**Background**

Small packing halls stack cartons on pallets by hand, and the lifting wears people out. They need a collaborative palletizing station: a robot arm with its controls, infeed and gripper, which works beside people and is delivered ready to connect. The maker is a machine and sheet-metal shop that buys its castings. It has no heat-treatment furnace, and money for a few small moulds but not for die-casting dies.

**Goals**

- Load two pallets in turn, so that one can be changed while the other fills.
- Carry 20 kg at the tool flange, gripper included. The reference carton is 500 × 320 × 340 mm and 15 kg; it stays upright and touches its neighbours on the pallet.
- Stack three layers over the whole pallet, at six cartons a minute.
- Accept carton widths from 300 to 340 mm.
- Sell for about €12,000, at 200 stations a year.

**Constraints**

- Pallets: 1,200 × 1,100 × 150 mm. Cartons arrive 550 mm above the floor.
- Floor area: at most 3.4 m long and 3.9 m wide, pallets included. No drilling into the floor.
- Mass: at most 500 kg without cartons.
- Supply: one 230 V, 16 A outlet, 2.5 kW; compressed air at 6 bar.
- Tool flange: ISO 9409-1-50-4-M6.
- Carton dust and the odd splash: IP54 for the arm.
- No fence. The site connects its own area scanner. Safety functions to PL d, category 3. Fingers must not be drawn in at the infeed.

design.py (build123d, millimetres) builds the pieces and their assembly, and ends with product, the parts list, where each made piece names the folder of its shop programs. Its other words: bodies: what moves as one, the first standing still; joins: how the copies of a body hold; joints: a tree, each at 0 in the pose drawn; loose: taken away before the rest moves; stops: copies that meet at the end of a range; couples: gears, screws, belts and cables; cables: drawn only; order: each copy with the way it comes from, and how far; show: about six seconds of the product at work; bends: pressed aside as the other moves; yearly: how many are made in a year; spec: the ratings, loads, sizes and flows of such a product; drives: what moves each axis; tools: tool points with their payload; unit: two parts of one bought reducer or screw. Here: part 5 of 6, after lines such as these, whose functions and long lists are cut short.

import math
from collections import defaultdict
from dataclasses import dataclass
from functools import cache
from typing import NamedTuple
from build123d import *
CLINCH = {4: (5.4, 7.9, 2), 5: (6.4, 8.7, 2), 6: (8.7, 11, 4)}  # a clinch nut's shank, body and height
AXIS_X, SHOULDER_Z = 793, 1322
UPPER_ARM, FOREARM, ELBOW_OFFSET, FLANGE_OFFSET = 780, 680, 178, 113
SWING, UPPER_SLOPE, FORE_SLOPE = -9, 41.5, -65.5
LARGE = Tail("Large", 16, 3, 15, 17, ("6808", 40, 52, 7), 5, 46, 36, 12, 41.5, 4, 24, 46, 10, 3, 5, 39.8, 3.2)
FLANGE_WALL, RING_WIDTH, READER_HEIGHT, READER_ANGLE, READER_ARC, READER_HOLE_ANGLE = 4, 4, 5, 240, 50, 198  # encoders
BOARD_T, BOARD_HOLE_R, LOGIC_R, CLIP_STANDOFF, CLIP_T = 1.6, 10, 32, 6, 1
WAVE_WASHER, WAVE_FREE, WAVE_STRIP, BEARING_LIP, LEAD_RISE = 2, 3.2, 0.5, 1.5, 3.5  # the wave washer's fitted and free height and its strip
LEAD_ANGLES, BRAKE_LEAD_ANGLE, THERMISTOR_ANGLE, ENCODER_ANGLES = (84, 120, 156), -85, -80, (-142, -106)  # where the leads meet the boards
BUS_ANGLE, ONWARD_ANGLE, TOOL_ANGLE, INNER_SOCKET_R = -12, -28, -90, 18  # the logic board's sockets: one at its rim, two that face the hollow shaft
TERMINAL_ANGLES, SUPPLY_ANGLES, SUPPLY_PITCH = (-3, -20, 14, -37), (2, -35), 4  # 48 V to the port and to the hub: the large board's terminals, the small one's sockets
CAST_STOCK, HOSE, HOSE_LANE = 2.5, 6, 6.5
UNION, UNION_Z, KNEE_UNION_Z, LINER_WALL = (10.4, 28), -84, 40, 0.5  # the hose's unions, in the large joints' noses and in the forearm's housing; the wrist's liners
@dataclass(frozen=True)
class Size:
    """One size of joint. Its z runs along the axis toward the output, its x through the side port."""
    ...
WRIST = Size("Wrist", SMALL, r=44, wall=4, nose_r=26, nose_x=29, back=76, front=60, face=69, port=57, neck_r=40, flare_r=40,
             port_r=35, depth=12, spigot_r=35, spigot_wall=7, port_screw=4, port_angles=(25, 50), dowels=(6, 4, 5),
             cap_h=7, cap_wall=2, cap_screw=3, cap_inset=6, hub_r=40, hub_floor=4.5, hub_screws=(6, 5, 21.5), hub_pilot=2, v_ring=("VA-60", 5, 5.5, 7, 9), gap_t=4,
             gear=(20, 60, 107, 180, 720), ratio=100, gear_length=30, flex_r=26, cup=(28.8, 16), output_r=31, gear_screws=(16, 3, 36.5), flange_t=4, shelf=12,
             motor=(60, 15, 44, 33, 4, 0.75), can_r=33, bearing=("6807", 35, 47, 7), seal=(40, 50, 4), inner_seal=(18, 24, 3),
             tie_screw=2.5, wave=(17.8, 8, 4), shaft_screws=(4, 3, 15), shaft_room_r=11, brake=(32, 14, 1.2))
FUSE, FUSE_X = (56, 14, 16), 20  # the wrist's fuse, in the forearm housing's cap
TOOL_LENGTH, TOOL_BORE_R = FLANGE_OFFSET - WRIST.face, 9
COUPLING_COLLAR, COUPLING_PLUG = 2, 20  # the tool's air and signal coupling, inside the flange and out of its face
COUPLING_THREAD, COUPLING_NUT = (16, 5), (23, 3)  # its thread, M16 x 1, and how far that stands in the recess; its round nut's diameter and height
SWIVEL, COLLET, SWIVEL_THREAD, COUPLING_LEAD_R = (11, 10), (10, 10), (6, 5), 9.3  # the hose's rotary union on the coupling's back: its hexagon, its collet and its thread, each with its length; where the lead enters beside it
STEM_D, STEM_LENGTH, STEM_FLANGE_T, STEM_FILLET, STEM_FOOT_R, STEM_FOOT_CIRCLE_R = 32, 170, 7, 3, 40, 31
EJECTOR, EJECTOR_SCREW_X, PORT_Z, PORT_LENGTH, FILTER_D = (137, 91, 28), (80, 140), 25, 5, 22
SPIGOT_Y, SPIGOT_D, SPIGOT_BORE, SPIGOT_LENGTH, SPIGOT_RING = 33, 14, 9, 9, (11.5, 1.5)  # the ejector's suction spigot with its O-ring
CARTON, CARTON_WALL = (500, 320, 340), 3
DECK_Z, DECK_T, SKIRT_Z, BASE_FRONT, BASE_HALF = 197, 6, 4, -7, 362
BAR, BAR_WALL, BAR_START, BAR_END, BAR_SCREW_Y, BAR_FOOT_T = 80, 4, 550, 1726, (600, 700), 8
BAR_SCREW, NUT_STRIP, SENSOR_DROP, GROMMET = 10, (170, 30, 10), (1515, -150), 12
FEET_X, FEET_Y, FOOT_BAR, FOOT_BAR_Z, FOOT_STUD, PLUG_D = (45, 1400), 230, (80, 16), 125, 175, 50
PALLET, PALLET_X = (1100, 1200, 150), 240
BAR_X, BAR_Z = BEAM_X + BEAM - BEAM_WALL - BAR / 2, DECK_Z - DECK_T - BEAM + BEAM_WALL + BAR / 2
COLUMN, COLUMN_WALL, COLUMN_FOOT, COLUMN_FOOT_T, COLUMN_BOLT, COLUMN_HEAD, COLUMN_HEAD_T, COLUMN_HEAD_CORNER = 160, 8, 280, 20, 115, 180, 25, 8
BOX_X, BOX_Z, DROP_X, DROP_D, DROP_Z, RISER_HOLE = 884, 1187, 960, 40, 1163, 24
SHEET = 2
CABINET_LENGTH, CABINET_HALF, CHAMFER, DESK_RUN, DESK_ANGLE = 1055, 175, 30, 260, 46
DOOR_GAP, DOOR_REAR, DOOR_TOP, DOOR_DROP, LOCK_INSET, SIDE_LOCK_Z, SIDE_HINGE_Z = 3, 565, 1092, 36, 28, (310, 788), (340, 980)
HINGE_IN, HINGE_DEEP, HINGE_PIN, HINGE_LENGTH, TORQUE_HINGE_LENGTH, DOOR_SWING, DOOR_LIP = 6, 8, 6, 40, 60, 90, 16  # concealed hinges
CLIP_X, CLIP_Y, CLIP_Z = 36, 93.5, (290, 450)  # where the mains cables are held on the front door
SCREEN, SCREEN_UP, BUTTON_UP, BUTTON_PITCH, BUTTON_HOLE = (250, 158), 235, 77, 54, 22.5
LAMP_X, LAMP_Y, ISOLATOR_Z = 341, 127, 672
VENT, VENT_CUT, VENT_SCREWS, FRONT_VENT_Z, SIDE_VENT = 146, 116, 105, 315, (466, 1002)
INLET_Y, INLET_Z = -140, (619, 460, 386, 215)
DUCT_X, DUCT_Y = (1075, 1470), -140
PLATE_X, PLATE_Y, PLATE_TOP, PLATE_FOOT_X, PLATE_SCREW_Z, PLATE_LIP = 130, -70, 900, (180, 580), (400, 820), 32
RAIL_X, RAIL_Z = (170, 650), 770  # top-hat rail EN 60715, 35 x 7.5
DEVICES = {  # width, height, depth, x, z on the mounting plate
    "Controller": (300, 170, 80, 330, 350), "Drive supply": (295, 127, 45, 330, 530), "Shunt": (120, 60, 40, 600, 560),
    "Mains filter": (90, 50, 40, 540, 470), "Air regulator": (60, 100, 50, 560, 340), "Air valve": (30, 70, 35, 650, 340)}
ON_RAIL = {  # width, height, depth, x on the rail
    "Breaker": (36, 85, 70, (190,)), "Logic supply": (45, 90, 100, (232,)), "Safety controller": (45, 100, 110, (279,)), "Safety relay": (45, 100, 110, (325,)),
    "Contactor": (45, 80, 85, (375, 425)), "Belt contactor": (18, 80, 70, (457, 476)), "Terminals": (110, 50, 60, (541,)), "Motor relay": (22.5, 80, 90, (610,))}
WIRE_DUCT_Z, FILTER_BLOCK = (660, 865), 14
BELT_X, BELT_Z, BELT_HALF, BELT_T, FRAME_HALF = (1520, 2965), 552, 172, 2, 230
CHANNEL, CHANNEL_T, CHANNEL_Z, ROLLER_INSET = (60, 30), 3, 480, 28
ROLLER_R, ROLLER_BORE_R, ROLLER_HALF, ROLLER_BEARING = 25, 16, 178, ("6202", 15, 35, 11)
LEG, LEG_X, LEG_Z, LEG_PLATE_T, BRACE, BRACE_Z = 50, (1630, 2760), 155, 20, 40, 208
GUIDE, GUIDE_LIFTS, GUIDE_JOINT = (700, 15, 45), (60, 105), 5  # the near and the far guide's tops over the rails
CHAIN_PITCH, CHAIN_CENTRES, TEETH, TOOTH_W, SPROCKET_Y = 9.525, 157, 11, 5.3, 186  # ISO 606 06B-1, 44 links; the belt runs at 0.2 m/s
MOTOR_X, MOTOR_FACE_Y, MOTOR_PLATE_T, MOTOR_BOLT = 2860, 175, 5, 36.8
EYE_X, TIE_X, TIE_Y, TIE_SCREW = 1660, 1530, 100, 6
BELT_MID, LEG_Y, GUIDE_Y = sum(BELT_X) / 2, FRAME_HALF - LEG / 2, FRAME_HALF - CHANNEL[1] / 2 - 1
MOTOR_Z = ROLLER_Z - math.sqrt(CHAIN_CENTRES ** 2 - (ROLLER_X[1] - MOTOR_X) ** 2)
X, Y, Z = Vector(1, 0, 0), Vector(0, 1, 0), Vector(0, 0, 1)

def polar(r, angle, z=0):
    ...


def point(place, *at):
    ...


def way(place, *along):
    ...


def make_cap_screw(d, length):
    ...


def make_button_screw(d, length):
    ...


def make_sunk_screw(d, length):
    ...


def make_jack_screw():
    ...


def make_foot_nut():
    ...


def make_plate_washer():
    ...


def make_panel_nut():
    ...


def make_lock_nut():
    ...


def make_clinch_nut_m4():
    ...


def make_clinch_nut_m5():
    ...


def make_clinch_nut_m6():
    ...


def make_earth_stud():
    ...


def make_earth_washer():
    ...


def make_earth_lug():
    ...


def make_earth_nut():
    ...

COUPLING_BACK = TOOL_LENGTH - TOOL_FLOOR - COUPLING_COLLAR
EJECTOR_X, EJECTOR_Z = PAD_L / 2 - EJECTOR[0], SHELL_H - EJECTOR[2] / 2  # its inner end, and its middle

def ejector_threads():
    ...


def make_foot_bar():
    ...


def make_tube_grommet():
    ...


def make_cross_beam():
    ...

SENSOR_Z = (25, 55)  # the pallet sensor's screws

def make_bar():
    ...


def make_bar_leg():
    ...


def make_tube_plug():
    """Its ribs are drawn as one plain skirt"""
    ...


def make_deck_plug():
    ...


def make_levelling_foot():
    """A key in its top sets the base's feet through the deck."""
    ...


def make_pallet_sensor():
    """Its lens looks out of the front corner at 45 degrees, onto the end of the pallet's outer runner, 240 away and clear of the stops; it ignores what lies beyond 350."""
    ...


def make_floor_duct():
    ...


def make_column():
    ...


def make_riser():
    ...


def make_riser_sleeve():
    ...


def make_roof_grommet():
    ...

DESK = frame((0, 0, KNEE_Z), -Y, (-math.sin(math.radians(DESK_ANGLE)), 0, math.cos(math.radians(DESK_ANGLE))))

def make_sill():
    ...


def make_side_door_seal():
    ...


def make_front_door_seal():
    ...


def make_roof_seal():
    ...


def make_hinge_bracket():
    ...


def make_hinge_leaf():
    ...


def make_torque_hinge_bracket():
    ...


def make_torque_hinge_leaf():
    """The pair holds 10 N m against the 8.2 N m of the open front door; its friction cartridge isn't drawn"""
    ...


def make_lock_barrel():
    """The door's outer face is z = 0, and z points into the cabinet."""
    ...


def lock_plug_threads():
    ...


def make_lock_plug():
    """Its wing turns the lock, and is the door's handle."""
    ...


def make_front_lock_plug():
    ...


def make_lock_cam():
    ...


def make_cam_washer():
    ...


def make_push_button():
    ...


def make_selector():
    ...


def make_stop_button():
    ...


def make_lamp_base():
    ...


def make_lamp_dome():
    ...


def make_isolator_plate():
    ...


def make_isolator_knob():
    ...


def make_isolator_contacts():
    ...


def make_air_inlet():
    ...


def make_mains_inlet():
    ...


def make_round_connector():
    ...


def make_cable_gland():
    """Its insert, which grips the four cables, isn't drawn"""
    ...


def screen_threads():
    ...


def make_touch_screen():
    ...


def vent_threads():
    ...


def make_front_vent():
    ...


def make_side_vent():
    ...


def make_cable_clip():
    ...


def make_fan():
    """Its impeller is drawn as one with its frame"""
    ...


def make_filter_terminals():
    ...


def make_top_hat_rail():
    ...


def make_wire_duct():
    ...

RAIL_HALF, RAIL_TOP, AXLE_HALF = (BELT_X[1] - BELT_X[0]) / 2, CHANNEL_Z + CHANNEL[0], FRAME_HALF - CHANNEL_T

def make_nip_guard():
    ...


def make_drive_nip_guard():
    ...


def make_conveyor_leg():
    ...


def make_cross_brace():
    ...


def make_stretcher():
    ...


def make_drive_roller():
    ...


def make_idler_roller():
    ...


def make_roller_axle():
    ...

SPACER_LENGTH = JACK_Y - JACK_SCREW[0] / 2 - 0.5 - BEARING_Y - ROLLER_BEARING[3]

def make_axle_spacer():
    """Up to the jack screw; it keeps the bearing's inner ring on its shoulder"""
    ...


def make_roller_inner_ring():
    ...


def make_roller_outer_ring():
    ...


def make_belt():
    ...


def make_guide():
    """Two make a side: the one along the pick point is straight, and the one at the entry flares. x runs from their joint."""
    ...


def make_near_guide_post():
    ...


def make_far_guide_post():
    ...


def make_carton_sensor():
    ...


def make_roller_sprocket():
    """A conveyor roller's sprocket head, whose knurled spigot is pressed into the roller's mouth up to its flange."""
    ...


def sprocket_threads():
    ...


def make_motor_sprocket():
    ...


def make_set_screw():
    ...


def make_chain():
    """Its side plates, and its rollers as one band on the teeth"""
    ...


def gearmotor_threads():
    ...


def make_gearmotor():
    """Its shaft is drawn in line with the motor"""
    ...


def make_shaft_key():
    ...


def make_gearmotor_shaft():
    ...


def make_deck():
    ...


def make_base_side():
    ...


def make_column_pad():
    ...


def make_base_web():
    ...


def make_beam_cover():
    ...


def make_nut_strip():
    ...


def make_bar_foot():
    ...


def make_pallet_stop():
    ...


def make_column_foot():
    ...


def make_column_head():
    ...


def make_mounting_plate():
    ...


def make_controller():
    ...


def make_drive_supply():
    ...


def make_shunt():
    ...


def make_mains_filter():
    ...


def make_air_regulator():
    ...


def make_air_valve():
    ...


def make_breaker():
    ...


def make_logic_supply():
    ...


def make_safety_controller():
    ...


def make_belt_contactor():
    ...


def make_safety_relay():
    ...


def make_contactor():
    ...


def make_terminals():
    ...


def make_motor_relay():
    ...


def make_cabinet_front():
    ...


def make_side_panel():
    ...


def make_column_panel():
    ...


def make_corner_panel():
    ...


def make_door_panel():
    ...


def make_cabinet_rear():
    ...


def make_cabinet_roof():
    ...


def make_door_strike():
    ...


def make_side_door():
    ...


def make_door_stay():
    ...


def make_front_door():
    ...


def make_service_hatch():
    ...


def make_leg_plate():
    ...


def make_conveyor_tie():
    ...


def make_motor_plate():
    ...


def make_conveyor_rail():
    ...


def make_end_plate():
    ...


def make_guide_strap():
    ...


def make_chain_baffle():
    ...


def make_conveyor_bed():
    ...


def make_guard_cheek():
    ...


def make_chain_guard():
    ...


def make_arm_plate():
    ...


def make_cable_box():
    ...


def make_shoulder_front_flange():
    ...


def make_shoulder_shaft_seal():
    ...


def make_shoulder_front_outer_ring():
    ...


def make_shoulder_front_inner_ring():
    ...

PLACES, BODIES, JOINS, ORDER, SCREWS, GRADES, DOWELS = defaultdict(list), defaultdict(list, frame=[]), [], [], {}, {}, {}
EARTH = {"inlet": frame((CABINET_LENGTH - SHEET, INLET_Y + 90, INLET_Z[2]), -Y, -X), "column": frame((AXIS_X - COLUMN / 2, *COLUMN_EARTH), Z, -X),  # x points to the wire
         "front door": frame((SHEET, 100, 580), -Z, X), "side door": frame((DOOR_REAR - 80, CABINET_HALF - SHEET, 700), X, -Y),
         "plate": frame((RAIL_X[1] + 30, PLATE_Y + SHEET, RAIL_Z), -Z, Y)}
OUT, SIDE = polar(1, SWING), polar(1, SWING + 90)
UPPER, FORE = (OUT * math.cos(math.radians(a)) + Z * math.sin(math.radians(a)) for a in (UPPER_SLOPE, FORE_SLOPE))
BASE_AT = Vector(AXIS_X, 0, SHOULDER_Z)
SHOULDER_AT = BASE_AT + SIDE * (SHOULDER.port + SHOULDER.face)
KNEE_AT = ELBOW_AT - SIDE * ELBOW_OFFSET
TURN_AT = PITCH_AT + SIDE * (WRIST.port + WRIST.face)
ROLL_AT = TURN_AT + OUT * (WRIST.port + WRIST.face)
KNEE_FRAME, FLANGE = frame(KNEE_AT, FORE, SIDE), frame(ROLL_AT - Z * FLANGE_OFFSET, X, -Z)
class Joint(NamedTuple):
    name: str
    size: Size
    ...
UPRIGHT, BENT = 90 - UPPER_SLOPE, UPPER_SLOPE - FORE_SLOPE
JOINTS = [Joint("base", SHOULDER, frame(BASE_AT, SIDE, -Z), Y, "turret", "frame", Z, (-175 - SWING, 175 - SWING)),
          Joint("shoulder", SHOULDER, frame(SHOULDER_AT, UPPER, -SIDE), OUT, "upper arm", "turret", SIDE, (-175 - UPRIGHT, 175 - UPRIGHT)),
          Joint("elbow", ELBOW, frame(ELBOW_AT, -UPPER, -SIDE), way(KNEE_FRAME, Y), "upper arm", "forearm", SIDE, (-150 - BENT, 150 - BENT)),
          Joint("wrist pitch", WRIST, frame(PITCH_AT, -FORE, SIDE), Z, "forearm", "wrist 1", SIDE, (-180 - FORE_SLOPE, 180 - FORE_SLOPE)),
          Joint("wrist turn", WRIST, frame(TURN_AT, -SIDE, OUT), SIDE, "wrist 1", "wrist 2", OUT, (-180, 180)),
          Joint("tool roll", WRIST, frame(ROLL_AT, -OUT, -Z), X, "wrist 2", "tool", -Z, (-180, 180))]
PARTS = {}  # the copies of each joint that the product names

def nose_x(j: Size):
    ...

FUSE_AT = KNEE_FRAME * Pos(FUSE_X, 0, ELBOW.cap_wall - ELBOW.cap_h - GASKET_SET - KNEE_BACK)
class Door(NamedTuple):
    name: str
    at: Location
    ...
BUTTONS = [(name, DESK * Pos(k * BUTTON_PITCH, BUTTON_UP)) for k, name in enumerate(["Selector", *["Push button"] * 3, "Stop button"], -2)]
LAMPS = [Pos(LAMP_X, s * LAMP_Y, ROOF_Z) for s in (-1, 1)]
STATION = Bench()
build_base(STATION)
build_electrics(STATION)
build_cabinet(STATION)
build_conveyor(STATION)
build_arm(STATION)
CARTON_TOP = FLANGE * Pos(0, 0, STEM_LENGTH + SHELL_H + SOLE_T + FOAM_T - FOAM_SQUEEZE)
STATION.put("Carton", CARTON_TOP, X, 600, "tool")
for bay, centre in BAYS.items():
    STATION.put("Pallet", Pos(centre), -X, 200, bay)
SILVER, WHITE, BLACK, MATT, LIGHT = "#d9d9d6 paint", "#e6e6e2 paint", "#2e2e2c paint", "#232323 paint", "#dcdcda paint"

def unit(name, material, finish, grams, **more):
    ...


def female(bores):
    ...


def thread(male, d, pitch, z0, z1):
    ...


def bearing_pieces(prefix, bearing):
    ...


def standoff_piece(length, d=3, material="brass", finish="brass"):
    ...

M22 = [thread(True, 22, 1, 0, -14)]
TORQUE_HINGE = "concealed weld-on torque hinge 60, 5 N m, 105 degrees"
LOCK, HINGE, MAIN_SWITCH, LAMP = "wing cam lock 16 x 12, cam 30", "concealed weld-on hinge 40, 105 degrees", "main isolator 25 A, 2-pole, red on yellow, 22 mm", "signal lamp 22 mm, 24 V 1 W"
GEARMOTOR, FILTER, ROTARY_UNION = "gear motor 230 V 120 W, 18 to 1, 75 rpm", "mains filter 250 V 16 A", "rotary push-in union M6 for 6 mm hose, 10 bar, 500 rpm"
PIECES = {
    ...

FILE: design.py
    "Hose union": unit("straight push-in union for 6 mm hose, 10 bar", "PBT", "white plastic", 2),
    "Tube liner": unit(f"thin-walled PTFE sleeve 15 x {LINER_WALL}, flared at one end", "PTFE", "white plastic", 6),
    "Coupling nut": unit("round panel nut M16 x 1", "brass", "nickel", 5, threads=[thread(False, COUPLING_THREAD[0], 1, 0, COUPLING_NUT[1])]),
    **{name: unit("clip-on edge seal, EPDM, by the metre", "rubber EPDM", "grey rubber", grams) for name, grams in (("Side door seal", 13), ("Front door seal", 8), ("Roof seal", 2))},  # the lips alone; their clips add 0.2 kg in all
    "Set screw": {"bought": "ISO4026 M5x6"}, "Foot nut": {"bought": "ISO4032 M16"}, "Plate washer": {"bought": "ISO7089 M12"}, "Tool pin": {"bought": "ISO2338 6x12"}, "Ring pin": {"bought": "ISO2338 2x6"}, "Clip standoff": standoff_piece(CLIP_STANDOFF),
    **{f"Clinch nut M{d}": {"bought": f"CLINCH M{d}"} for d in CLINCH}, "Earth nut": {"bought": "ISO4032 M6"}, "Earth washer": {"bought": "ISO7089 M8"},
    "Earth stud": unit("weld stud M6 x 16, ISO 13918 PT, steel 4.8, copper plated", "mild steel S235", "copper plated steel", 3, threads=[thread(True, 6, 1, 2, 16)]),
    "Earth lug": unit("crimp ring terminal M6, 1.5-2.5 mm2", "copper, tinned", "tin", 1.2), "Wrist fuse": unit("self-adhesive fuse holder with blade fuse 10 A, 58 V", "PA6", "black plastic", 14),
    "Roof grommet": unit("push-in grommet for a 40 mm hole, bore 32, 2 mm panel", "rubber", "black rubber", 6), "Riser sleeve": unit("silicone sleeve 24 x 36", "silicone", "black rubber", 4),
    "Tube grommet": unit("push-in grommet for a 12 mm hole, bore 8, 4 mm panel", "rubber", "black rubber", 1),
    "Shaft key": unit("parallel key DIN6885 A 5 x 5 x 16, steel C45", "steel C45", "bright steel", 3), "Axle spacer": unit(f"spacer sleeve 15.2 x 18 x {SPACER_LENGTH:g}", "steel", "zinc steel", 20),
    "Ejector": unit("compact multi-stage vacuum ejector 180 l/min, 137 x 91 x 28, with normally open supply valve, blow-off valve, check valve, vacuum switch, dust filter and silencer, 6 bar, 24 V",
                    "PA6-GF30", "#232323 plastic", 380, threads=female(ejector_threads())), "Spigot ring": {"bought": "ORING {}x{}".format(*SPIGOT_RING)},
    "Carton": unit("carton 500 x 320 x 340", "card", "#d2b487 paint", 900, prop=True), "Pallet": unit("plastic pallet 1200 x 1100 x 150", "HDPE", "#383836 plastic", 17000, prop=True),
    "Levelling foot": unit("levelling foot M16 x 140 with hexagon socket, base 70, 1500 kg", "steel", "zinc steel", 420, threads=[thread(True, 16, 2, 32, FOOT_STUD)]),
    "Deck plug": unit("blanking grommet 50", "rubber", "black rubber", 12), "Tube plug": unit("ribbed tube plug 80 x 80", "LDPE", "#8f8f8b plastic", 25),
    "Pallet sensor": unit("photoelectric pallet sensor with angled lens and background suppression, 24 V", "PBT", "#8f8f8b plastic", 120), "Carton sensor": unit("photoelectric sensor with foot, 24 V", "PBT", "black plastic", 60),
    "Floor duct": unit("floor cable duct 60 x 30", "aluminium", LIGHT, 350),
    "Hinge bracket": unit(HINGE, "mild steel S235", WHITE, 95), "Hinge leaf": unit(HINGE, "mild steel S235", WHITE, 25),
    "Torque hinge bracket": unit(TORQUE_HINGE, "mild steel S235", WHITE, 140), "Torque hinge leaf": unit(TORQUE_HINGE, "mild steel S235", WHITE, 37),
    "Lock barrel": unit(LOCK, "zinc die-cast", "chrome", 14, threads=[thread(True, 16, 1, 0, 12)]), "Lock nut": unit(LOCK, "steel", "zinc steel", 3, threads=[thread(False, 16, 1, 0, 3)]),
    **{name: unit(LOCK, "zinc die-cast", finish, 22, threads=female(lock_plug_threads())) for name, finish in (("Lock plug", "black paint"), ("Front lock plug", "chrome"))},
    "Lock cam": unit(LOCK, "steel", "zinc steel", 9),
    "Cam washer": unit("large washer M4", "steel", "zinc steel", 1), "Panel nut": unit("panel nut M22 x 1", "brass", "nickel", 8, threads=[thread(False, 22, 1, 0, 4)]),
    "Push button": unit("push button 22 mm, 2 NO, 60 V 2 A", "stainless steel", "stainless steel", 35, threads=M22), "Selector": unit("selector switch 22 mm, 2 positions, 1 NO and 1 NC, 24 V", "PA6", "black plastic", 45, threads=M22),
    "Stop button": unit("emergency stop button 22 mm, 38 mm head, twist release, 2 NC", "PA6", "#e0241c plastic", 60, threads=M22),
    "Lamp base": unit(LAMP, "PA6", "black plastic", 40, threads=M22), "Lamp dome": unit(LAMP, "PC", "#f2f2f0 plastic", 15),
    "Isolator plate": unit(MAIN_SWITCH, "PA6", "#f2a51c plastic", 50, threads=M22), "Isolator knob": unit(MAIN_SWITCH, "PA6", "#e0241c plastic", 25), "Isolator contacts": unit(MAIN_SWITCH, "PA6", "grey plastic", 130),
    "Air inlet": unit("bulkhead air coupling, 8 mm hose, 10 bar", "brass", "nickel", 110, threads=M22), "Cable gland": unit("gland for four cables", "PA6", "dark grey plastic", 8, threads=M22),
    "Round connector": unit("round signal connector with its plug, 12 poles, 24 V", "PA6", "dark grey plastic", 45, threads=M22),
    "Mains inlet": unit("mains inlet socket with its plug, 2 poles and earth, 250 V 16 A", "PA6", "dark grey plastic", 45, threads=M22),
    "Touch screen": unit("touch screen 10.1 inch, 24 V 10 W", "PC", "#3b3b39 plastic", 1000, threads=female(screen_threads())),
    "Front vent": unit("filter grille 146 with brass inserts, inlet", "ABS", "#ecece0 plastic", 120, threads=female(vent_threads())), "Side vent": unit("filter grille 146 with brass inserts, outlet", "ABS", "#b4b4b2 plastic", 120, threads=female(vent_threads())),
    "Cable clip": unit("self-adhesive stand-off cable clip, 7 mm", "PA6", "white plastic", 3),
    "Fan": unit("fan 120 x 38 with finger guard, 24 V 6 W", "PBT", "black plastic", 260), "Top hat rail": unit("top-hat rail 35 x 7.5", "steel", "zinc steel", 160), "Wire duct": unit("slotted wire duct 40 x 40", "PVC", "grey plastic", 150),
    "Controller": unit("robot controller with 32 inputs, 32 outputs and CAN, 24 V 60 W", "aluminium", "dark grey paint", 3500),
    "Drive supply": unit("enclosed power supply 230 V to 48 V, 2000 W", "aluminium", "aluminium", 2000), "Shunt": unit("brake chopper with resistor, 48 V 300 W, 3 kW for a second", "aluminium", "aluminium", 600),
    "Mains filter": unit(FILTER, "steel", "tin", 280), "Filter terminals": unit(FILTER, "PA6", "grey plastic", 20), "Air regulator": unit("filter regulator G1/4, 10 bar", "aluminium", "blue paint", 300),
    "Air valve": unit("solenoid valve 3/2, 24 V 2 W, latching", "aluminium", "black paint", 150), "Breaker": unit("circuit breaker 2-pole C16", "PA6", "white plastic", 220),
    "Logic supply": unit("rail power supply 230 V to 24 V, 240 W", "aluminium", "aluminium", 700),
    "Safety relay": unit("safety relay, 2 two-channel inputs, monitored reset, feedback loop, 3 instant safety contacts and 4 delayed by 0.8 s, 24 V", "PA6", "yellow plastic", 350),
    "Safety controller": unit("two-processor safety controller with safe motion monitoring of 6 axes by CANopen Safety, 8 safe inputs, 2 safe outputs, PL d category 3, 24 V", "PA6", "yellow plastic", 300),
    "Belt contactor": unit("modular contactor 2-pole 230 V 20 A with mirror contact, coil 24 V", "PA6", "white plastic", 130),
    "Contactor": unit("DC contactor 48 V 63 A with mirror contact, coil 24 V", "PA6", "dark grey plastic", 450), "Terminals": unit("row of terminal blocks, 57 A, with earth terminals, and fuses of 1 A for the bus cable and 2 A for brake line and belt motor", "PA6", "grey plastic", 300),
    "Motor relay": unit("solid-state motor relay 230 V 10 A, zero-crossing, with heat sink and run capacitor, input 24 V", "PA6", "grey plastic", 180),
    **bearing_pieces("Roller", ROLLER_BEARING), "Belt": unit("conveyor belt 344 x 2, two plies, laced", "rubber", "black rubber", 2400),
    **{name: standoff_piece(lift, 6, "steel", "zinc steel") for name, lift in zip(("Near guide post", "Far guide post"), GUIDE_LIFTS)},
    "Gearmotor": unit(GEARMOTOR, "aluminium", "black paint", 4500, threads=female(gearmotor_threads())), "Gearmotor shaft": unit(GEARMOTOR, "steel", "steel", 85),
    "Motor sprocket": unit(f"sprocket 06B-1, {TEETH} teeth, bore 15 with keyway", "steel", "blackened steel", 80, threads=female(sprocket_threads())),
    "Roller sprocket": unit(f"sprocket head for a conveyor roller, 06B-1, {TEETH} teeth, knurled spigot 36", "steel", "blackened steel", 110),
    "Chain": unit("drive chain with connecting link, 3/8 inch pitch, 419 long", "steel", "grey steel", 172)}


def hinge(name, on, moves, at, axis, **more):
    return {"name": name, "type": "hinge", "on": on, "moves": moves, "at": list(at), "axis": list(axis), **more}


def arm_joints(a: Joint):
    on, moves = (a.driven, a.housed) if a.inverted else (a.housed, a.driven)
    return [hinge(a.name, on, moves, a.at.position, a.axis, range=list(a.limits)), hinge(a.rotor, a.housed, a.rotor, a.at.position, a.axis)]


def door_joints(door: Door):
    """Two quarter-turn locks hold it shut; each has a detent between its barrel and its plug, which isn't drawn"""
    body, locks = door.name.lower(), [f"{door.name.lower()} lock {k}" for k in (1, 2)]
    holds = PARTS[body]["hinge"] if door.hinge == "Torque hinge" else [PARTS[body]["cams"][0], PARTS[body]["strike"]]
    return [hinge(body, "frame", body, door.hinges[0].position, way(door.hinges[0], Z), range=[0, DOOR_SWING], after={n: 90 for n in locks}, holds_by=holds),
            *[hinge(n, body, n, at.position, way(at, Z) * (1 if at.position.Y > 0 else -1), range=[0, 90], holds_by=PARTS[n]) for n, at in zip(locks, door.locks)]]

def aim(x, y, z, turn=0, tilt=0):
    """The axes' values that bring the carton's underside to a point, turned about the vertical."""
    side = (ROLL_AT - BASE_AT).dot(SIDE)
    out = math.sqrt((x - AXIS_X) ** 2 + y ** 2 - side ** 2)
    swing = math.degrees(math.atan2(y, x - AXIS_X) - math.atan2(side, out)) - SWING
    u, w = out - (ROLL_AT - TURN_AT).length, z + CARTON[2] + ROLL_AT.Z - CARTON_TOP.position.Z - SHOULDER_Z
    bend = math.acos((u * u + w * w - UPPER_ARM ** 2 - FOREARM ** 2) / (2 * UPPER_ARM * FOREARM))
    slope = math.degrees(math.atan2(w, u) + math.atan2(FOREARM * math.sin(bend), UPPER_ARM + FOREARM * math.cos(bend)))
    lift, fold = UPPER_SLOPE - slope, math.degrees(bend) - BENT
    return {a.name: round(v, 1) for a, v in zip(JOINTS, (swing, lift, fold, -lift - fold, tilt, swing - turn))}


PICK, DROP = (ROLL_AT.X, ROLL_AT.Y), (PALLET_X + PALLET[0] - CARTON[0] / 2, -BASE_HALF - PALLET[1] + CARTON[1] / 2 + 200)
SHOW = [{"move": {**aim(*PICK, BELT_Z + 250), "belt motor": -450}, "seconds": 1},
        {"move": aim(1500, -800, BELT_Z + 400, -90, 15), "seconds": 1},
        {"move": aim(*DROP, PALLET[2] + 400, -180), "seconds": 1},
        {"move": aim(*DROP, PALLET[2] + 2, -180), "seconds": 1},
        {"move": aim(*DROP, BELT_Z + 250, -180), "seconds": 1},
        {"move": aim(*PICK, BELT_Z + 250), "seconds": 1.5},
        {"move": {a.name: 0 for a in JOINTS}, "seconds": 1}]


# ======== Cables and hoses
# A cable of several cores is drawn as one line, without its plugs and ties

BEND = 3.25  # radius over diameter


def cable(d, finish, *route):
    """Straight runs between corners, which are rounded. A corner is a point on the frame, or (body, point)."""
    bodies, spots = zip(*[(c[0], Vector(c[1])) if isinstance(c, tuple) and len(c) == 2 else ("frame", Vector(c)) for c in route])
    runs = [(q - p).normalized() for p, q in zip(spots, spots[1:])]
    through = [(bodies[0], spots[0], runs[0])]
    for body, at, u, v in zip(bodies[1:], spots[1:], runs, runs[1:]):
        turn, r = math.acos(max(-1, min(1, u.dot(v)))), BEND * d
        if turn < 0.15:
            through.append((body, at, (u + v).normalized()))
            continue
        inward, steps = (v - u * u.dot(v)).normalized(), math.ceil(turn / 0.55)
        for a in (turn * k / steps for k in range(steps + 1)):
            p = at + u * r * (math.sin(a) - math.tan(turn / 2)) + inward * r * (1 - math.cos(a))
            if (p - through[-1][1]).length > 0.3 * d:
                through.append((body, p, u * math.cos(a) + inward * math.sin(a)))
    through.append((bodies[-1], spots[-1], runs[-1]))
    return {"d": d, "finish": finish, "through": [[body, list(p), list(along)] for body, p, along in through]}


class Core(NamedTuple):
    """One line through the arm: its lane across the hollow shafts and its diameter, in the large and in the small joints."""
    finish: str
    large: tuple
    small: tuple

    def lane(self, a: Joint):
        return (self.large if a.size.tail is LARGE else self.small)[0]

    def d(self, a: Joint):
        return (self.large if a.size.tail is LARGE else self.small)[1]


AIR, BUS = Core("blue plastic", (HOSE_LANE, HOSE), (3.7, HOSE)), Core("violet plastic", (-7.2, 3.2), (-5.5, 2.5))
PLUS, MINUS = Core("red plastic", (1.2, 4), (-0.6, 2.4)), Core("black plastic", (-3, 4), (-3, 2.4))


def inside(a: Joint, *local):
    return [(a.housed, point(a.at, p)) for p in local]


def twisted(at, u, v, axis, lane):
    """Halfway along a twist from the lanes u to the lanes v."""
    return at + (u + v if (u + v).length > 0.3 else axis.cross(u)).normalized() * lane


def shaft_way(a: Joint, lane, outer, end_z):
    """From the hub, where the lanes lie along outer, down the hollow shaft and through the boards."""
    j = a.size
    middle = twisted(point(a.at, 0, 0, (j.output_z + j.post_z) / 2), outer, way(a.at, Y), a.axis, lane)
    return [(a.driven, point(a.at, 0, 0, j.output_z - 6) + outer * lane), (a.housed, middle), *inside(a, (0, lane, j.post_z), (0, lane, end_z))]


def apex_z(j: Size):
    return j.cap_z - j.cap_h + j.cap_wall + 3.5


def plug_z(j: Size):
    return j.power_z - BOARD_T - 1.5


def socket_z(j: Size):
    return j.logic_z - BOARD_T - 2.6


def on_rim(r, y, z):
    return Vector(math.sqrt(r * r - y * y), y, z)


def supply_mouth(j: Size, k):
    """Where a 48 V wire meets the power board, and its way out from there; k counts plus and minus to the port, then to the hub."""
    t, angle = j.tail, SUPPLY_ANGLES[k // 2]
    if t is LARGE:
        return on_rim(t.board_r, polar(t.phase_r, TERMINAL_ANGLES[k]).Y, plug_z(j)), X
    return polar(t.board_r - 1, angle, plug_z(j)) + polar(SUPPLY_PITCH * (0.5 - k % 2), angle + 90), polar(1, angle)


def ways(core: Core, a: Joint, outer):
    """A core's two ways in a joint, from the hub and from the port, each to its own terminal, socket or end of a union. In the wrist the hose goes straight on."""
    j, lane = a.size, core.lane(a)
    from_port = lambda mouth: inside(a, (nose_x(j), lane, 0), (nose_x(j), mouth.Y, mouth.Z), mouth)
    if core is AIR:
        shaft, (port, apex) = shaft_way(a, 0 if a is JOINTS[-1] else lane, outer, apex_z(j)), inside(a, (nose_x(j), lane, 0), (nose_x(j), lane, apex_z(j)))
        back, front = inside(a, *[(nose_x(j), lane, UNION_Z + s) for s in (-1, 1)])
        return ([*shaft, apex, back], [port, front]) if j.tail is LARGE else (shaft, [port, apex])
    if core is BUS:
        onward = polar(INNER_SOCKET_R, TOOL_ANGLE if a is JOINTS[-1] else ONWARD_ANGLE, socket_z(j))
        return shaft_way(a, lane, outer, socket_z(j)) + inside(a, onward), from_port(on_rim(LOGIC_R, polar(LOGIC_R, BUS_ANGLE).Y, socket_z(j)))
    (port, _), (hub, out) = (supply_mouth(j, k + (core is MINUS)) for k in (0, 2))
    loop = hub + out * (BEND * core.d(a) + 0.2)
    return shaft_way(a, lane, outer, apex_z(j)) + inside(a, (loop.X, loop.Y, apex_z(j)), loop, hub), from_port(port)


def arm_legs(core: Core, start):
    """The core from the cabinet to the tool coupling and on to the ejector, leg by leg, with each leg's diameter."""
    lanes, big, small = [way(a.at, Y) for a in JOINTS], core.large[0], core.small[0]
    outer = [Y, lanes[0], way(KNEE_FRAME, Y), lanes[4], lanes[5], lanes[5]]
    (hub1, port1), (hub2, port2), (hub3, port3), (hub4, port4), (hub5, port5), (hub6, port6) = [ways(core, a, o) for a, o in zip(JOINTS, outer)]
    rise = [(DROP_X, 105 + big, 950), (DROP_X, big, 1020), (DROP_X, big, DROP_Z), (AXIS_X, big, DROP_Z)]
    upper = [("upper arm", twisted(SHOULDER_AT + UPPER * UPPER_ARM / 2, lanes[1], lanes[2], UPPER, 2 * big))]
    fore = [("forearm", point(KNEE_FRAME, 0, big, 0)), ("forearm", twisted(KNEE_AT + FORE * FOREARM / 2, outer[2], lanes[3], FORE, 2 * big))]
    on_tool = lambda z, lane=0: ("tool", point(FLANGE, 0, 0, z) + lanes[5] * lane)
    back, tube_end = COUPLING_BACK - TOOL_LENGTH, WRIST.output_z + WRIST.hub_floor - FLANGE_OFFSET
    coupling = [on_tool(back - SWIVEL[1] - 2)] if core is AIR else [on_tool(tube_end - 1, small), on_tool(back, -COUPLING_LEAD_R)]
    stem = [("tool", point(FLANGE, x, small, z)) for x, z in ((0, COUPLING_PLUG), (0, STEM_LENGTH + PORT_Z), (EJECTOR_X - PORT_LENGTH, STEM_LENGTH + PORT_Z))]
    legs = [start + rise + hub1, port1[::-1] + hub2, port2[::-1] + upper + port3, hub3[::-1] + fore + port4, hub4[::-1] + port5, hub5[::-1] + port6, hub6[::-1] + coupling, stem]
    if core is AIR:  # one length runs from the forearm's union through the wrist
        into, out = [("forearm", point(KNEE_FRAME, 0, big, KNEE_UNION_Z + s)) for s in (1, -1)]
        legs[3:7] = [hub3[::-1] + [into], [out, *fore, *port4, *legs[4], *legs[5], *legs[6]]]
    legs = list(zip([core.d(a) for a in JOINTS] + [core.small[1]] * 2, legs))
    if core is PLUS:  # the thick wire goes on to the wrist's fuse
        into, out = [("forearm", point(FUSE_AT, s * FUSE_X, big, FUSE[2])) for s in (-1, 1)]
        past_union = [("forearm", point(KNEE_FRAME, -HOSE_LANE, big, KNEE_UNION_Z + s * UNION[1])) for s in (1, -1)]
        legs[3:4] = [(core.large[1], hub3[::-1] + past_union + [into]), (core.small[1], [out, ("forearm", point(KNEE_FRAME, 2 * FUSE_X, big, 0)), fore[1], *port4])]
    return legs


def joint_leads(a: Joint):
    """Motor and brake to the power board; the winding's thermistor and the two encoders to the logic board."""
    j, t = a.size, a.size.tail
    z, read_r, brake_z, winding = j.wall_z + LEAD_RISE, (t.ring_r + t.rim_r) / 2, j.encoder_z + 4, j.motor[0] / 2 - 2.5
    out, rim, gap_z, logic = max(j.can_r - 1, t.board_r) + BEND * t.lead + 0.5, t.board_r + 5.5, j.post_z - 6.5, socket_z(j)
    at = lambda angle, *spots: inside(a, *[polar(r, angle, height) for r, height in spots])
    motor_side = at(READER_ANGLE - READER_ARC / 2, (read_r, j.post_z + 7.5)) + at(READER_HOLE_ANGLE, (read_r, j.post_z + 7.5), (read_r, gap_z))
    return [*[cable(t.lead, "orange plastic", *at(hole, (winding, z), (out, z)), *at(lug, (out, plug_z(j)), (t.board_r, plug_z(j)))) for hole, lug in zip(j.lead_angles, LEAD_ANGLES)],
            cable(1.5, "white plastic", *at(BRAKE_LEAD_ANGLE, (j.brake[0], brake_z), (j.brake[0] + 5.5, brake_z), (j.brake[0] + 5.5, plug_z(j)), (t.board_r, plug_z(j)))),
            cable(1.2, "#f0a0b4 plastic", *at(j.brake_angle, (winding, z), (j.can_r + 4, z)), *at(THERMISTOR_ANGLE, (j.can_r + 4, j.brake_z), (j.can_r + 4, logic), (LOGIC_R, logic))),
            cable(1.2, "grey plastic", *motor_side, *at(ENCODER_ANGLES[0], (rim, gap_z), (rim, logic), (LOGIC_R, logic))),
            cable(1.2, "grey plastic", *at(ENCODER_ANGLES[1], (t.rim_r - 0.5, j.post_z - 3), (rim, j.post_z - 3), (rim, logic), (LOGIC_R, logic)))]


FACE_Y, LOOM_X = PLATE_Y + SHEET, 108


def terminal(name, x, side, lift):
    """From a device's upper or lower face into the nearest wire duct, so far off the plate."""
    height, z = (DEVICES[name][1], DEVICES[name][4]) if name in DEVICES else (ON_RAIL[name][1], RAIL_Z)
    return [(x, FACE_Y + lift, z + side * height / 2 + FILTER_BLOCK * (name == "Mains filter")), (x, FACE_Y + lift, WIRE_DUCT_Z[name in ON_RAIL and side > 0])]


def wire(d, finish, a, b, lift):
    return cable(d, finish, *terminal(*a, lift), *terminal(*b, lift)[::-1])


def pair(d, finishes, a, b, lift):
    return [wire(d, finish, a, b, lift + k * d) for k, finish in enumerate(finishes)]


def controller_input(k):
    """From the loom behind the front door into the controller's end."""
    width, _, _, x, z = DEVICES["Controller"]
    return [(LOOM_X, FACE_Y + 20 + 5 * k, z + 70 - 12 * k), (x - width / 2, FACE_Y + 20 + 5 * k, z + 70 - 12 * k)]


def behind(at, depth):
    return [point(at, 0, 0, -depth), point(at, 0, 0, -depth - 25)]


def to_isolator(side):
    """Along the front door from its hinge, with a loop to open it."""
    return [(LOOM_X - 20, side * 85, 480), (LOOM_X - 20, side * 85, 235), *[("front door", (CLIP_X, side * y, z)) for y, z in ((CLIP_Y, 235), (CLIP_Y, 520), (14, 600), (14, ISOLATOR_Z - 27))]]


def round_column(x, side, lift, y):
    """From a terminal out of its duct's end, and past the column."""
    *start, (_, _, z) = terminal("Terminals", x, side, lift)
    return [*start, (x, FACE_Y + lift, z), (RAIL_X[1] + 25, FACE_Y + lift, z), (RAIL_X[1] + 25, y, z), (DROP_X - 60, y, z)]


def to_conveyor(x, lift, dy, dz):
    """From the terminals through the gland and the floor duct to the conveyor's first trestle."""
    y, z = DUCT_Y + dy, INLET_Z[3] + dz
    return [*round_column(x, -1, lift, 125 + lift), (DROP_X + 10, y, z + 120), (DROP_X + 10, y, z), (DUCT_X[1] + 30, y, z)]


def earth_wires():
    """From the inlet to the cabinet and to the earth terminals, and from these to mounting plate, column and doors."""
    lug = lambda name, body="frame": [(body, point(EARTH[name], x, 0, 3.6)) for x in (42, 21.5)]
    duct = lambda lift, x: [(570, FACE_Y + lift, RAIL_Z + ON_RAIL["Terminals"][1] / 2), *[(at, FACE_Y + lift, WIRE_DUCT_Z[1] + 9) for at in (570, x)]]
    inlet, axis = (CABINET_LENGTH - 22, INLET_Y + 6, INLET_Z[2]), (DOOR_REAR - 13, CABINET_HALF - 22)
    return [cable(3, "yellow plastic", *route) for route in (
        [inlet, (inlet[0] - 25, *inlet[1:]), (inlet[0] - 25, INLET_Y + 35, INLET_Z[2]), *lug("inlet")],
        [*[(inlet[0] - run, INLET_Y, INLET_Z[2] + 6) for run in (0, 70)], *round_column(590, -1, 16, COLUMN / 2 + 7)[::-1]],
        [terminal("Terminals", 590, -1, 12)[0], *[(x, FACE_Y + 12, WIRE_DUCT_Z[0] + 9) for x in (590, EARTH["plate"].position.X)], *lug("plate")],
        [*duct(14, RAIL_X[1] + 14), (RAIL_X[1] + 14, 20, WIRE_DUCT_Z[1] + 9), *lug("column")],
        [*duct(20, RAIL_X[1] + 14), (RAIL_X[1] + 14, 10, 925), (*axis, 925), ("side door", (*axis, EARTH["side door"].position.Z)), *lug("side door", "side door")],
        [*duct(26, RAIL_X[0] - 30), (LOOM_X - 20, 110, 780), (LOOM_X - 20, 110, 240), ("front door", (CLIP_X, 110, 240)), ("front door", (SHEET + 6, 110, 320)),
         ("front door", (SHEET + 6, 110, 500)), *lug("front door", "front door")])]


def station_cables():
    inlet = lambda k, depth: (CABINET_LENGTH - depth, INLET_Y, INLET_Z[k])
    regulator, valve, controller = DEVICES["Air regulator"], DEVICES["Air valve"], DEVICES["Controller"]
    selector, start, release, reset, stop = [at for _, at in BUTTONS]
    top_left = lambda name, x, lift: [(RAIL_X[0] - 30, FACE_Y + lift, WIRE_DUCT_Z[1]), *terminal(name, x, 1, lift)[::-1]]
    mains, logic = ("brown plastic", "light blue plastic"), ("dark blue plastic", "white plastic")
    feedback = [("Safety relay", 310, 1), ("Contactor", 390, 1), ("Contactor", 430, 1), ("Belt contactor", 450, 1), ("Belt contactor", 470, 1), ("Safety relay", 310, 1)]
    behind_leg, under_bed = LEG_X[0] + LEG / 2 + 7, BELT_HALF + 20
    in_bar = lambda s: [(DUCT_X[1] + 12, DUCT_Y + 2.5 * s, INLET_Z[3] - 4), *[(SENSOR_DROP[0], SENSOR_DROP[1] + 1.7 * s, z) for z in (INLET_Z[3] - 4, BAR_Z)], (BAR_X, s * (BAR_START - 50), BAR_Z),
                        *[(BAR_X, s * (BAR_END - BAR / 2), z) for z in (BAR_Z, sum(SENSOR_Z) / 2)], (BAR_X, s * (BAR_END - BAR), sum(SENSOR_Z) / 2)]
    return [
        cable(7, "black rubber", inlet(2, 22), (LOOM_X + 40, INLET_Y, INLET_Z[2]), (LOOM_X + 20, -100, 480), *to_isolator(-1)),
        cable(7, "black rubber", *to_isolator(1)[::-1], (LOOM_X - 20, 30, 780), *top_left("Breaker", 190, 24)),
        *pair(3, mains, ("Breaker", 190, -1), ("Mains filter", 510, 1), 13), *pair(3, mains, ("Mains filter", 530, 1), ("Terminals", 570, -1), 13),
        *pair(3, mains, ("Terminals", 490, -1), ("Drive supply", 230, 1), 19), *pair(2.4, mains, ("Terminals", 490, 1), ("Logic supply", 230, 1), 13),
        # The belt motor's mains pass both belt contactors, and then the solid-state relay that starts and stops it.
        *pair(2.4, mains, ("Terminals", 590, 1), ("Belt contactor", 450, 1), 36), *pair(2.4, mains, ("Belt contactor", 450, -1), ("Belt contactor", 470, -1), 13),
        *pair(2.4, mains, ("Belt contactor", 470, 1), ("Motor relay", 610, 1), 42), *pair(2, logic, ("Motor relay", 610, -1), ("Controller", 470, 1), 50),
        wire(4, PLUS.finish, ("Drive supply", 290, 1), ("Contactor", 370, -1), 26), wire(4, PLUS.finish, ("Contactor", 370, 1), ("Contactor", 410, 1), 20),
        wire(4, PLUS.finish, ("Contactor", 410, -1), ("Terminals", 510, -1), 26), wire(4, MINUS.finish, ("Drive supply", 310, 1), ("Terminals", 530, -1), 31),
        wire(4, PLUS.finish, ("Terminals", 550, -1), ("Shunt", 590, 1), 26), wire(4, MINUS.finish, ("Terminals", 530, -1), ("Shunt", 570, 1), 20),
        *pair(2, logic, ("Logic supply", 250, 1), ("Safety relay", 330, 1), 32), *pair(2, logic, ("Logic supply", 250, -1), ("Controller", 210, 1), 55),
        *pair(2, logic, ("Logic supply", 250, 1), ("Safety controller", 270, 1), 36),
        # Each contactor has a safety contact of its own; their mirror contacts lie in series in the feedback loop.
        *pair(2, logic, ("Safety relay", 330, -1), ("Contactor", 390, -1), 36), *pair(2, logic, ("Safety relay", 330, -1), ("Contactor", 430, -1), 31),
        *pair(2, logic, ("Safety relay", 330, -1), ("Belt contactor", 450, -1), 42), *pair(2, logic, ("Safety relay", 330, -1), ("Belt contactor", 470, -1), 46),
        *[wire(2, "orange plastic", a, b, lift) for a, b, lift in zip(feedback, feedback[1:], (28, 32, 28, 24, 46))],
        # The brake line: from the drive supply to its fuse, through two delayed safety contacts in series, and back to the bus cable's terminal.
        wire(2, PLUS.finish, ("Drive supply", 330, 1), ("Terminals", 490, -1), 13), wire(2, PLUS.finish, ("Terminals", 550, 1), ("Safety relay", 310, 1), 13),
        wire(2, PLUS.finish, ("Safety relay", 310, -1), ("Safety relay", 330, -1), 13), wire(2, PLUS.finish, ("Safety relay", 330, 1), ("Terminals", 530, 1), 11),
        # The safety relay's inputs: stop button and safety controller, to which the same cable reports an emergency stop; then its reset.
        cable(3, "grey plastic", *behind(stop, 50), (LOOM_X, FACE_Y + 20, WIRE_DUCT_Z[1]), *top_left("Safety relay", 330, 20)), wire(4, "yellow plastic", ("Safety controller", 270, -1), ("Safety relay", 310, -1), 35),
        cable(3, "grey plastic", *behind(reset, 38), *top_left("Safety relay", 330, 16)),
        # The safety controller: protective stop from the signal connector, the arm's CAN pair, its line to the controller, selector and release button.
        wire(4, "yellow plastic", ("Terminals", 550, -1), ("Safety controller", 290, -1), 35), wire(3, BUS.finish, ("Terminals", 510, -1), ("Safety controller", 290, -1), 20),
        wire(4, "yellow plastic", ("Controller", 250, 1), ("Safety controller", 290, -1), 55),
        cable(3, "grey plastic", *behind(selector, 45), *top_left("Safety controller", 290, 26)), cable(3, "grey plastic", *behind(release, 38), *top_left("Safety controller", 290, 30)),
        cable(6, "grey plastic", *terminal("Controller", 450, 1, 55), *terminal("Terminals", 570, -1, 28)[::-1]),
        cable(3, "grey plastic", *behind(start, 38), *controller_input(1)),
        cable(4, "grey plastic", *behind(DESK * Pos(0, SCREEN_UP), 32), (LOOM_X + 12, 0, 890), *controller_input(4)),
        *[cable(3, "grey plastic", *behind(at, 30), (LOOM_X + 12, at.position.Y / 8, 915), *controller_input(5 + k)) for k, at in enumerate(LAMPS)],
        *[cable(2, core.finish, ("front door", (SHEET + 38, y, FRONT_VENT_Z)), ("front door", (62, y, FRONT_VENT_Z)), (62, y, 215), (LOOM_X, y, 215), *controller_input(k))
          for core, y, k in ((PLUS, 0, 7), (MINUS, 5, 8))],
        *[cable(2, finish, *[(x, FACE_Y + lift, z) for x, z in ((valve[3], valve[4] - valve[1] / 2), (valve[3], 240), (450, 240), (450, controller[4] - controller[1] / 2))])
          for finish, lift in zip(logic, (18, 22))],
        cable(5, "grey plastic", inlet(1, 22), inlet(1, 70), *round_column(590, -1, 20, 95)[::-1]),
        cable(8, AIR.finish, inlet(0, 24), inlet(0, 120), (DROP_X - 25, 120, 560), (regulator[3], 120, regulator[4]), (regulator[3], FACE_Y + regulator[2], regulator[4])),
        cable(8, AIR.finish, (regulator[3] + regulator[0] / 2, FACE_Y + 18, valve[4]), (valve[3] - valve[0] / 2, FACE_Y + 18, valve[4])),
        cable(6, "black rubber", *terminal("Motor relay", 610, -1, 32), *to_conveyor(590, 32, 3.5, 2)[2:], (TIE_X + 30, TIE_Y, BRACE_Z + 28), (behind_leg, 170, BRACE_Z + 28),
              (behind_leg, under_bed, BRACE_Z + 80), (behind_leg, under_bed, CHANNEL_Z + 5), (LEG_X[1] - 90, under_bed, CHANNEL_Z + 5), (LEG_X[1] - 30, 120, CHANNEL_Z + 5),
              (MOTOR_X - 10, 120, CHANNEL_Z + 5), (MOTOR_X - 10, 120, MOTOR_Z + 46)),
        cable(3, "black rubber", *to_conveyor(550, 36, -3.5, 3), (LEG_X[0] - 40, FRAME_HALF + 8, BRACE_Z + 8), (EYE_X, FRAME_HALF + 8, BRACE_Z + 8), (EYE_X, FRAME_HALF + 8, CHANNEL_Z - 40),
              (EYE_X, FRAME_HALF + 20, RAIL_TOP + 25), (EYE_X, GUIDE_Y + 11, RAIL_TOP + 25)),
        *[cable(3, "black rubber", *to_conveyor(570, 20 + 4 * s, 2.5 * s, -4)[:-1], *in_bar(s)) for s in (-1, 1)]]


def arm_cables():
    width, height, depth, x, z = DEVICES["Air valve"]
    hose = arm_legs(AIR, [(x, FACE_Y + 18, z + height / 2), (x, FACE_Y + 18, z + 90), (x + 30, 112, z + 200), (DROP_X - 60, 112, 800)])
    cores = [(core, arm_legs(core, round_column(510 + 20 * k, 1, 20 + 6 * k, 105 + core.large[0]))) for k, core in enumerate((PLUS, MINUS, BUS))]
    return [*[cable(HOSE, AIR.finish, *length) for _, length in hose],
            *[cable(d, core.finish, *leg) for core, legs in cores for d, leg in (legs if core is BUS else legs[:-2])],
            *[lead for a in JOINTS for lead in joint_leads(a)]]


# Rails
#   230 V 11 A: mains inlet, isolator, breaker C16, filter, terminals; from there both supplies and, by a 2 A fuse and two belt contactors in series, the motor relay.
#   Earth: from the inlet to a stud on the cabinet, and by a wire of its own to the terminals; from there to the mounting plate, the column with the arm, both doors and the belt motor.
#   48 V 42 A: drive supply, two contactors in series, terminals with the shunt, then board to board in 6 mm2; behind a 10 A fuse at the elbow, 1.5 mm2 to the wrist.
#     The controller plans each move within the supply's 2000 W: with 20 kg at full reach, shoulder and elbow lift together at 90 degrees a second.
#   48 V 2 A, the brake line: drive supply, fuse, two safety contacts in series, and two cores of the bus cable to every brake and gate supply. Nothing bridges them, and the motors can't feed it.
#   24 V 10 A: logic supply to safety relay, safety controller and controller, which feeds screen, lamps, fan, sensors and valve, and by a 1 A fuse the bus cable (24 V, CAN pair, brake line, 0 V).
#   12 V for the gates: made from the brake line on each power board. 5 V for the encoders and 3.3 V: made from 24 V on each logic board.
# Drivers and inputs
#   Each joint motor: the three-phase bridge of its power board (30 A rated and 60 A peak in the large joints, 5 and 15 A in the wrist), by the three orange wires.
#   Each brake: a low-side switch with a 12 V gate driver on the brake line, by the white lead. Both encoders: the logic board, by the grey leads.
#   The thermistors of each winding (pink lead) and bridge: the logic board, which lowers the current from 100 C. The last joint's switch terminates the CAN pair.
#   Safe limits: each logic board has two processors, one for each encoder, which send position and currents in safety frames of their own. The safety controller compares
#     the two channels and watches speed, position, zones and torque; at a limit or a mismatch it opens the safety relay.
#     Shoulder and elbow together lower at 90 degrees a second at most, so that a stop keeps the shoulder under its peak torque.
#   Protective stop (scanner or light curtain, at the signal connector): two channels to the safety controller; stop category 2. The drives ramp down along the path in 0.5 s
#     and hold the arm, with its standstill watched and the brakes open. From full speed that is 6.7 m/s2 at the carton, 520 N m at the base and 62 at the wrist.
#   Stop button: two channels to the safety relay; stop category 1. Its instant contacts drop both belt contactors and start the same ramp; 0.8 s later, with the arm at rest,
#     its delayed contacts drop both contactors and the brake line without any firmware. The vacuum stays on. Only a power cut or a fault closes the brakes at speed.
#   Reset button: the safety relay, which closes again only on its release and while all four contactors report open.
#   Selector and release button: two channels each to the safety controller, which refuses a button that is already closed. Held in set-up mode, it frees the arm for guiding
#     by hand at 250 mm/s while the motors carry its weight; no brake lifts unless its motor holds.
#   Start button, screen, lamps, fan and valve: the controller. Carton and pallet sensors: its inputs, through the terminals.
#   Belt motor: the solid-state motor relay, from the controller, which stops it a taught time after a carton's front passes the sensor.
#   The ejector's supply valve, blow-off valve and vacuum switch: the last logic board's tool socket, through the tool coupling. To let go, the supply valve shuts and
#     the blow-off valve fills the chamber from the hose, which stays under pressure: 0.9 l of air at 150 l/min, in 0.4 s.
# Air, 6 bar: inlet, filter regulator, the latching main valve, and a 6 mm hose through all six hollow shafts to the rotary union on the tool coupling; from its plug to the ejector.
#   The hose is in five lengths, which part at unions under the caps. In the wrist it is not tied: it lies in PTFE liners, and turns freely in the rotary union.
CABLES = station_cables() + earth_wires() + arm_cables()


def copies(name, part):
    return [place * part for place in PLACES[name]]


if __name__ == "__main__":
    assembly = Compound(children=[
        *copies("Deck", make_deck()),  # Deck
        *copies("Base side", make_base_side()),  # Base side
        *copies("Column pad", make_column_pad()),  # Column pad
        *copies("Base web", make_base_web()),  # Base web
        *copies("Foot bar", make_foot_bar()),  # Foot bar
        *copies("Cross beam", make_cross_beam()),  # Cross beam
        *copies("Beam cover", make_beam_cover()),  # Beam cover
        *copies("Tube grommet", make_tube_grommet()),  # Tube grommet
        *copies("Levelling foot", make_levelling_foot()),  # Levelling foot
        *copies("Foot nut", make_foot_nut()),  # Foot nut
        *copies("Deck plug", make_deck_plug()),  # Deck plug
        *copies("Bar", make_bar()),  # Bar
        *copies("Nut strip", make_nut_strip()),  # Nut strip
        *copies("Bar leg", make_bar_leg()),  # Bar leg
        *copies("Bar foot", make_bar_foot()),  # Bar foot
        *copies("Pallet stop", make_pallet_stop()),  # Pallet stop
        *copies("Tube plug", make_tube_plug()),  # Tube plug
        *copies("Pallet sensor", make_pallet_sensor()),  # Pallet sensor
        *copies("Cap screw M4x25", make_cap_screw(4, 25)),  # Cap screw M4x25
        *copies("Cap screw M10x20", make_cap_screw(10, 20)),  # Cap screw M10x20
        *copies("Column", make_column()),  # Column
        *copies("Column foot", make_column_foot()),  # Column foot
        *copies("Column head", make_column_head()),  # Column head
        *copies("Earth washer", make_earth_washer()),  # Earth washer
        *copies("Earth lug", make_earth_lug()),  # Earth lug
        *copies("Cap screw M6x10", make_cap_screw(6, 10)),  # Cap screw M6x10
        *copies("Cap screw M12x45", make_cap_screw(12, 45)),  # Cap screw M12x45
        *copies("Mounting plate", make_mounting_plate()),  # Mounting plate
        *copies("Clinch nut M4", make_clinch_nut_m4()),  # Clinch nut M4
        *copies("Earth stud", make_earth_stud()),  # Earth stud
        *copies("Earth nut", make_earth_nut()),  # Earth nut
        *copies("Controller", make_controller()),  # Controller
        *copies("Cap screw M4x8", make_cap_screw(4, 8)),  # Cap screw M4x8
        *copies("Drive supply", make_drive_supply()),  # Drive supply
        *copies("Shunt", make_shunt()),  # Shunt
        *copies("Mains filter", make_mains_filter()),  # Mains filter
        *copies("Filter terminals", make_filter_terminals()),  # Filter terminals
        *copies("Air regulator", make_air_regulator()),  # Air regulator
        *copies("Air valve", make_air_valve()),  # Air valve
        *copies("Top hat rail", make_top_hat_rail()),  # Top hat rail
        *copies("Cap screw M4x6", make_cap_screw(4, 6)),  # Cap screw M4x6
        *copies("Wire duct", make_wire_duct()),  # Wire duct
        *copies("Breaker", make_breaker()),  # Breaker
        *copies("Logic supply", make_logic_supply()),  # Logic supply
        *copies("Safety controller", make_safety_controller()),  # Safety controller
        *copies("Safety relay", make_safety_relay()),  # Safety relay
        *copies("Contactor", make_contactor()),  # Contactor
        *copies("Belt contactor", make_belt_contactor()),  # Belt contactor
        *copies("Terminals", make_terminals()),  # Terminals
        *copies("Motor relay", make_motor_relay()),  # Motor relay
        *copies("Cabinet front", make_cabinet_front()),  # Cabinet front
        *copies("Sill", make_sill()),  # Sill
        *copies("Side panel", make_side_panel()),  # Side panel
        *copies("Column panel", make_column_panel()),  # Column panel
        *copies("Corner panel", make_corner_panel()),  # Corner panel
        *copies("Door panel", make_door_panel()),  # Door panel
        *copies("Cabinet rear", make_cabinet_rear()),  # Cabinet rear
        *copies("Cabinet roof", make_cabinet_roof()),  # Cabinet roof
        *copies("Door strike", make_door_strike()),  # Door strike
        *copies("Side door", make_side_door()),  # Side door
        *copies("Door stay", make_door_stay()),  # Door stay
        *copies("Hinge bracket", make_hinge_bracket()),  # Hinge bracket
        *copies("Hinge leaf", make_hinge_leaf()),  # Hinge leaf
        *copies("Front door", make_front_door()),  # Front door
        *copies("Torque hinge bracket", make_torque_hinge_bracket()),  # Torque hinge bracket
        *copies("Torque hinge leaf", make_torque_hinge_leaf()),  # Torque hinge leaf
        *copies("Roof grommet", make_roof_grommet()),  # Roof grommet
        *copies("Side door seal", make_side_door_seal()),  # Side door seal
        *copies("Lock barrel", make_lock_barrel()),  # Lock barrel
        *copies("Lock plug", make_lock_plug()),  # Lock plug
        *copies("Lock nut", make_lock_nut()),  # Lock nut
        *copies("Lock cam", make_lock_cam()),  # Lock cam
        *copies("Cam washer", make_cam_washer()),  # Cam washer
        *copies("Front door seal", make_front_door_seal()),  # Front door seal
        *copies("Front lock plug", make_front_lock_plug()),  # Front lock plug
        *copies("Selector", make_selector()),  # Selector
        *copies("Panel nut", make_panel_nut()),  # Panel nut
        *copies("Push button", make_push_button()),  # Push button
        *copies("Stop button", make_stop_button()),  # Stop button
        *copies("Air inlet", make_air_inlet()),  # Air inlet

        *copies("Round connector", make_round_connector()),  # Round connector
        *copies("Mains inlet", make_mains_inlet()),  # Mains inlet
        *copies("Cable gland", make_cable_gland()),  # Cable gland
        *copies("Lamp base", make_lamp_base()),  # Lamp base
        *copies("Lamp dome", make_lamp_dome()),  # Lamp dome
        *copies("Touch screen", make_touch_screen()),  # Touch screen
        *copies("Cap screw M3x6", make_cap_screw(3, 6)),  # Cap screw M3x6
        *copies("Isolator plate", make_isolator_plate()),  # Isolator plate
        *copies("Isolator knob", make_isolator_knob()),  # Isolator knob
        *copies("Isolator contacts", make_isolator_contacts()),  # Isolator contacts
        *copies("Front vent", make_front_vent()),  # Front vent
        *copies("Fan", make_fan()),  # Fan
        *copies("Cap screw M4x45", make_cap_screw(4, 45)),  # Cap screw M4x45
        *copies("Cable clip", make_cable_clip()),  # Cable clip
        *copies("Side vent", make_side_vent()),  # Side vent
        *copies("Roof seal", make_roof_seal()),  # Roof seal
        *copies("Service hatch", make_service_hatch()),  # Service hatch
        *copies("Button screw M4x8", make_button_screw(4, 8)),  # Button screw M4x8
        *copies("Floor duct", make_floor_duct()),  # Floor duct
        *copies("Button screw M5x10", make_button_screw(5, 10)),  # Button screw M5x10
        *copies("Conveyor leg", make_conveyor_leg()),  # Conveyor leg
        *copies("Cross brace", make_cross_brace()),  # Cross brace
        *copies("Leg plate", make_leg_plate()),  # Leg plate
        *copies("Conveyor tie", make_conveyor_tie()),  # Conveyor tie
        *copies("Stretcher", make_stretcher()),  # Stretcher
        *copies("Motor plate", make_motor_plate()),  # Motor plate
        *copies("Conveyor rail", make_conveyor_rail()),  # Conveyor rail
        *copies("Clinch nut M6", make_clinch_nut_m6()),  # Clinch nut M6
        *copies("Clinch nut M5", make_clinch_nut_m5()),  # Clinch nut M5
        *copies("Chain baffle", make_chain_baffle()),  # Chain baffle
        *copies("Conveyor bed", make_conveyor_bed()),  # Conveyor bed
        *copies("Idler roller", make_idler_roller()),  # Idler roller
        *copies("Roller axle", make_roller_axle()),  # Roller axle
        *copies("Roller outer ring", make_roller_outer_ring()),  # Roller outer ring
        *copies("Roller inner ring", make_roller_inner_ring()),  # Roller inner ring
        *copies("Nip guard", make_nip_guard()),  # Nip guard
        *copies("Axle spacer", make_axle_spacer()),  # Axle spacer
        *copies("End plate", make_end_plate()),  # End plate
        *copies("Jack screw", make_jack_screw()),  # Jack screw
        *copies("Button screw M8x12", make_button_screw(8, 12)),  # Button screw M8x12
        *copies("Drive roller", make_drive_roller()),  # Drive roller
        *copies("Roller sprocket", make_roller_sprocket()),  # Roller sprocket
        *copies("Drive nip guard", make_drive_nip_guard()),  # Drive nip guard
        *copies("Belt", make_belt()),  # Belt
        *copies("Gearmotor", make_gearmotor()),  # Gearmotor
        *copies("Gearmotor shaft", make_gearmotor_shaft()),  # Gearmotor shaft
        *copies("Sunk screw M6x16", make_sunk_screw(6, 16)),  # Sunk screw M6x16
        *copies("Shaft key", make_shaft_key()),  # Shaft key
        *copies("Motor sprocket", make_motor_sprocket()),  # Motor sprocket
        *copies("Set screw", make_set_screw()),  # Set screw
        *copies("Chain", make_chain()),  # Chain
        *copies("Guard cheek", make_guard_cheek()),  # Guard cheek
        *copies("Chain guard", make_chain_guard()),  # Chain guard
        *copies("Carton sensor", make_carton_sensor()),  # Carton sensor
        *copies("Cap screw M5x10", make_cap_screw(5, 10)),  # Cap screw M5x10
        *copies("Near guide post", make_near_guide_post()),  # Near guide post
        *copies("Guide", make_guide()),  # Guide
        *copies("Guide strap", make_guide_strap()),  # Guide strap
        *copies("Sunk screw M5x50", make_sunk_screw(5, 50)),  # Sunk screw M5x50
        *copies("Cap screw M6x12", make_cap_screw(6, 12)),  # Cap screw M6x12
        *copies("Far guide post", make_far_guide_post()),  # Far guide post
        *copies("Arm plate", make_arm_plate()),  # Arm plate
        *copies("Riser", make_riser()),  # Riser
        *copies("Riser sleeve", make_riser_sleeve()),  # Riser sleeve
        *copies("Sunk screw M10x40", make_sunk_screw(10, 40)),  # Sunk screw M10x40
        *copies("Plate washer", make_plate_washer()),  # Plate washer
        *copies("Cap screw M12x35", make_cap_screw(12, 35)),  # Cap screw M12x35
        *copies("Cable box", make_cable_box()),  # Cable box
        *copies("Button screw M4x10", make_button_screw(4, 10)),  # Button screw M4x10
        *copies("Shoulder front flange", make_shoulder_front_flange()),  # Shoulder front flange
        *copies("Shoulder shaft seal", make_shoulder_shaft_seal()),  # Shoulder shaft seal
        *copies("Shoulder front outer ring", make_shoulder_front_outer_ring()),  # Shoulder front outer ring
        *copies("Shoulder front inner ring", make_shoulder_front_inner_ring()),  # Shoulder front inner ring
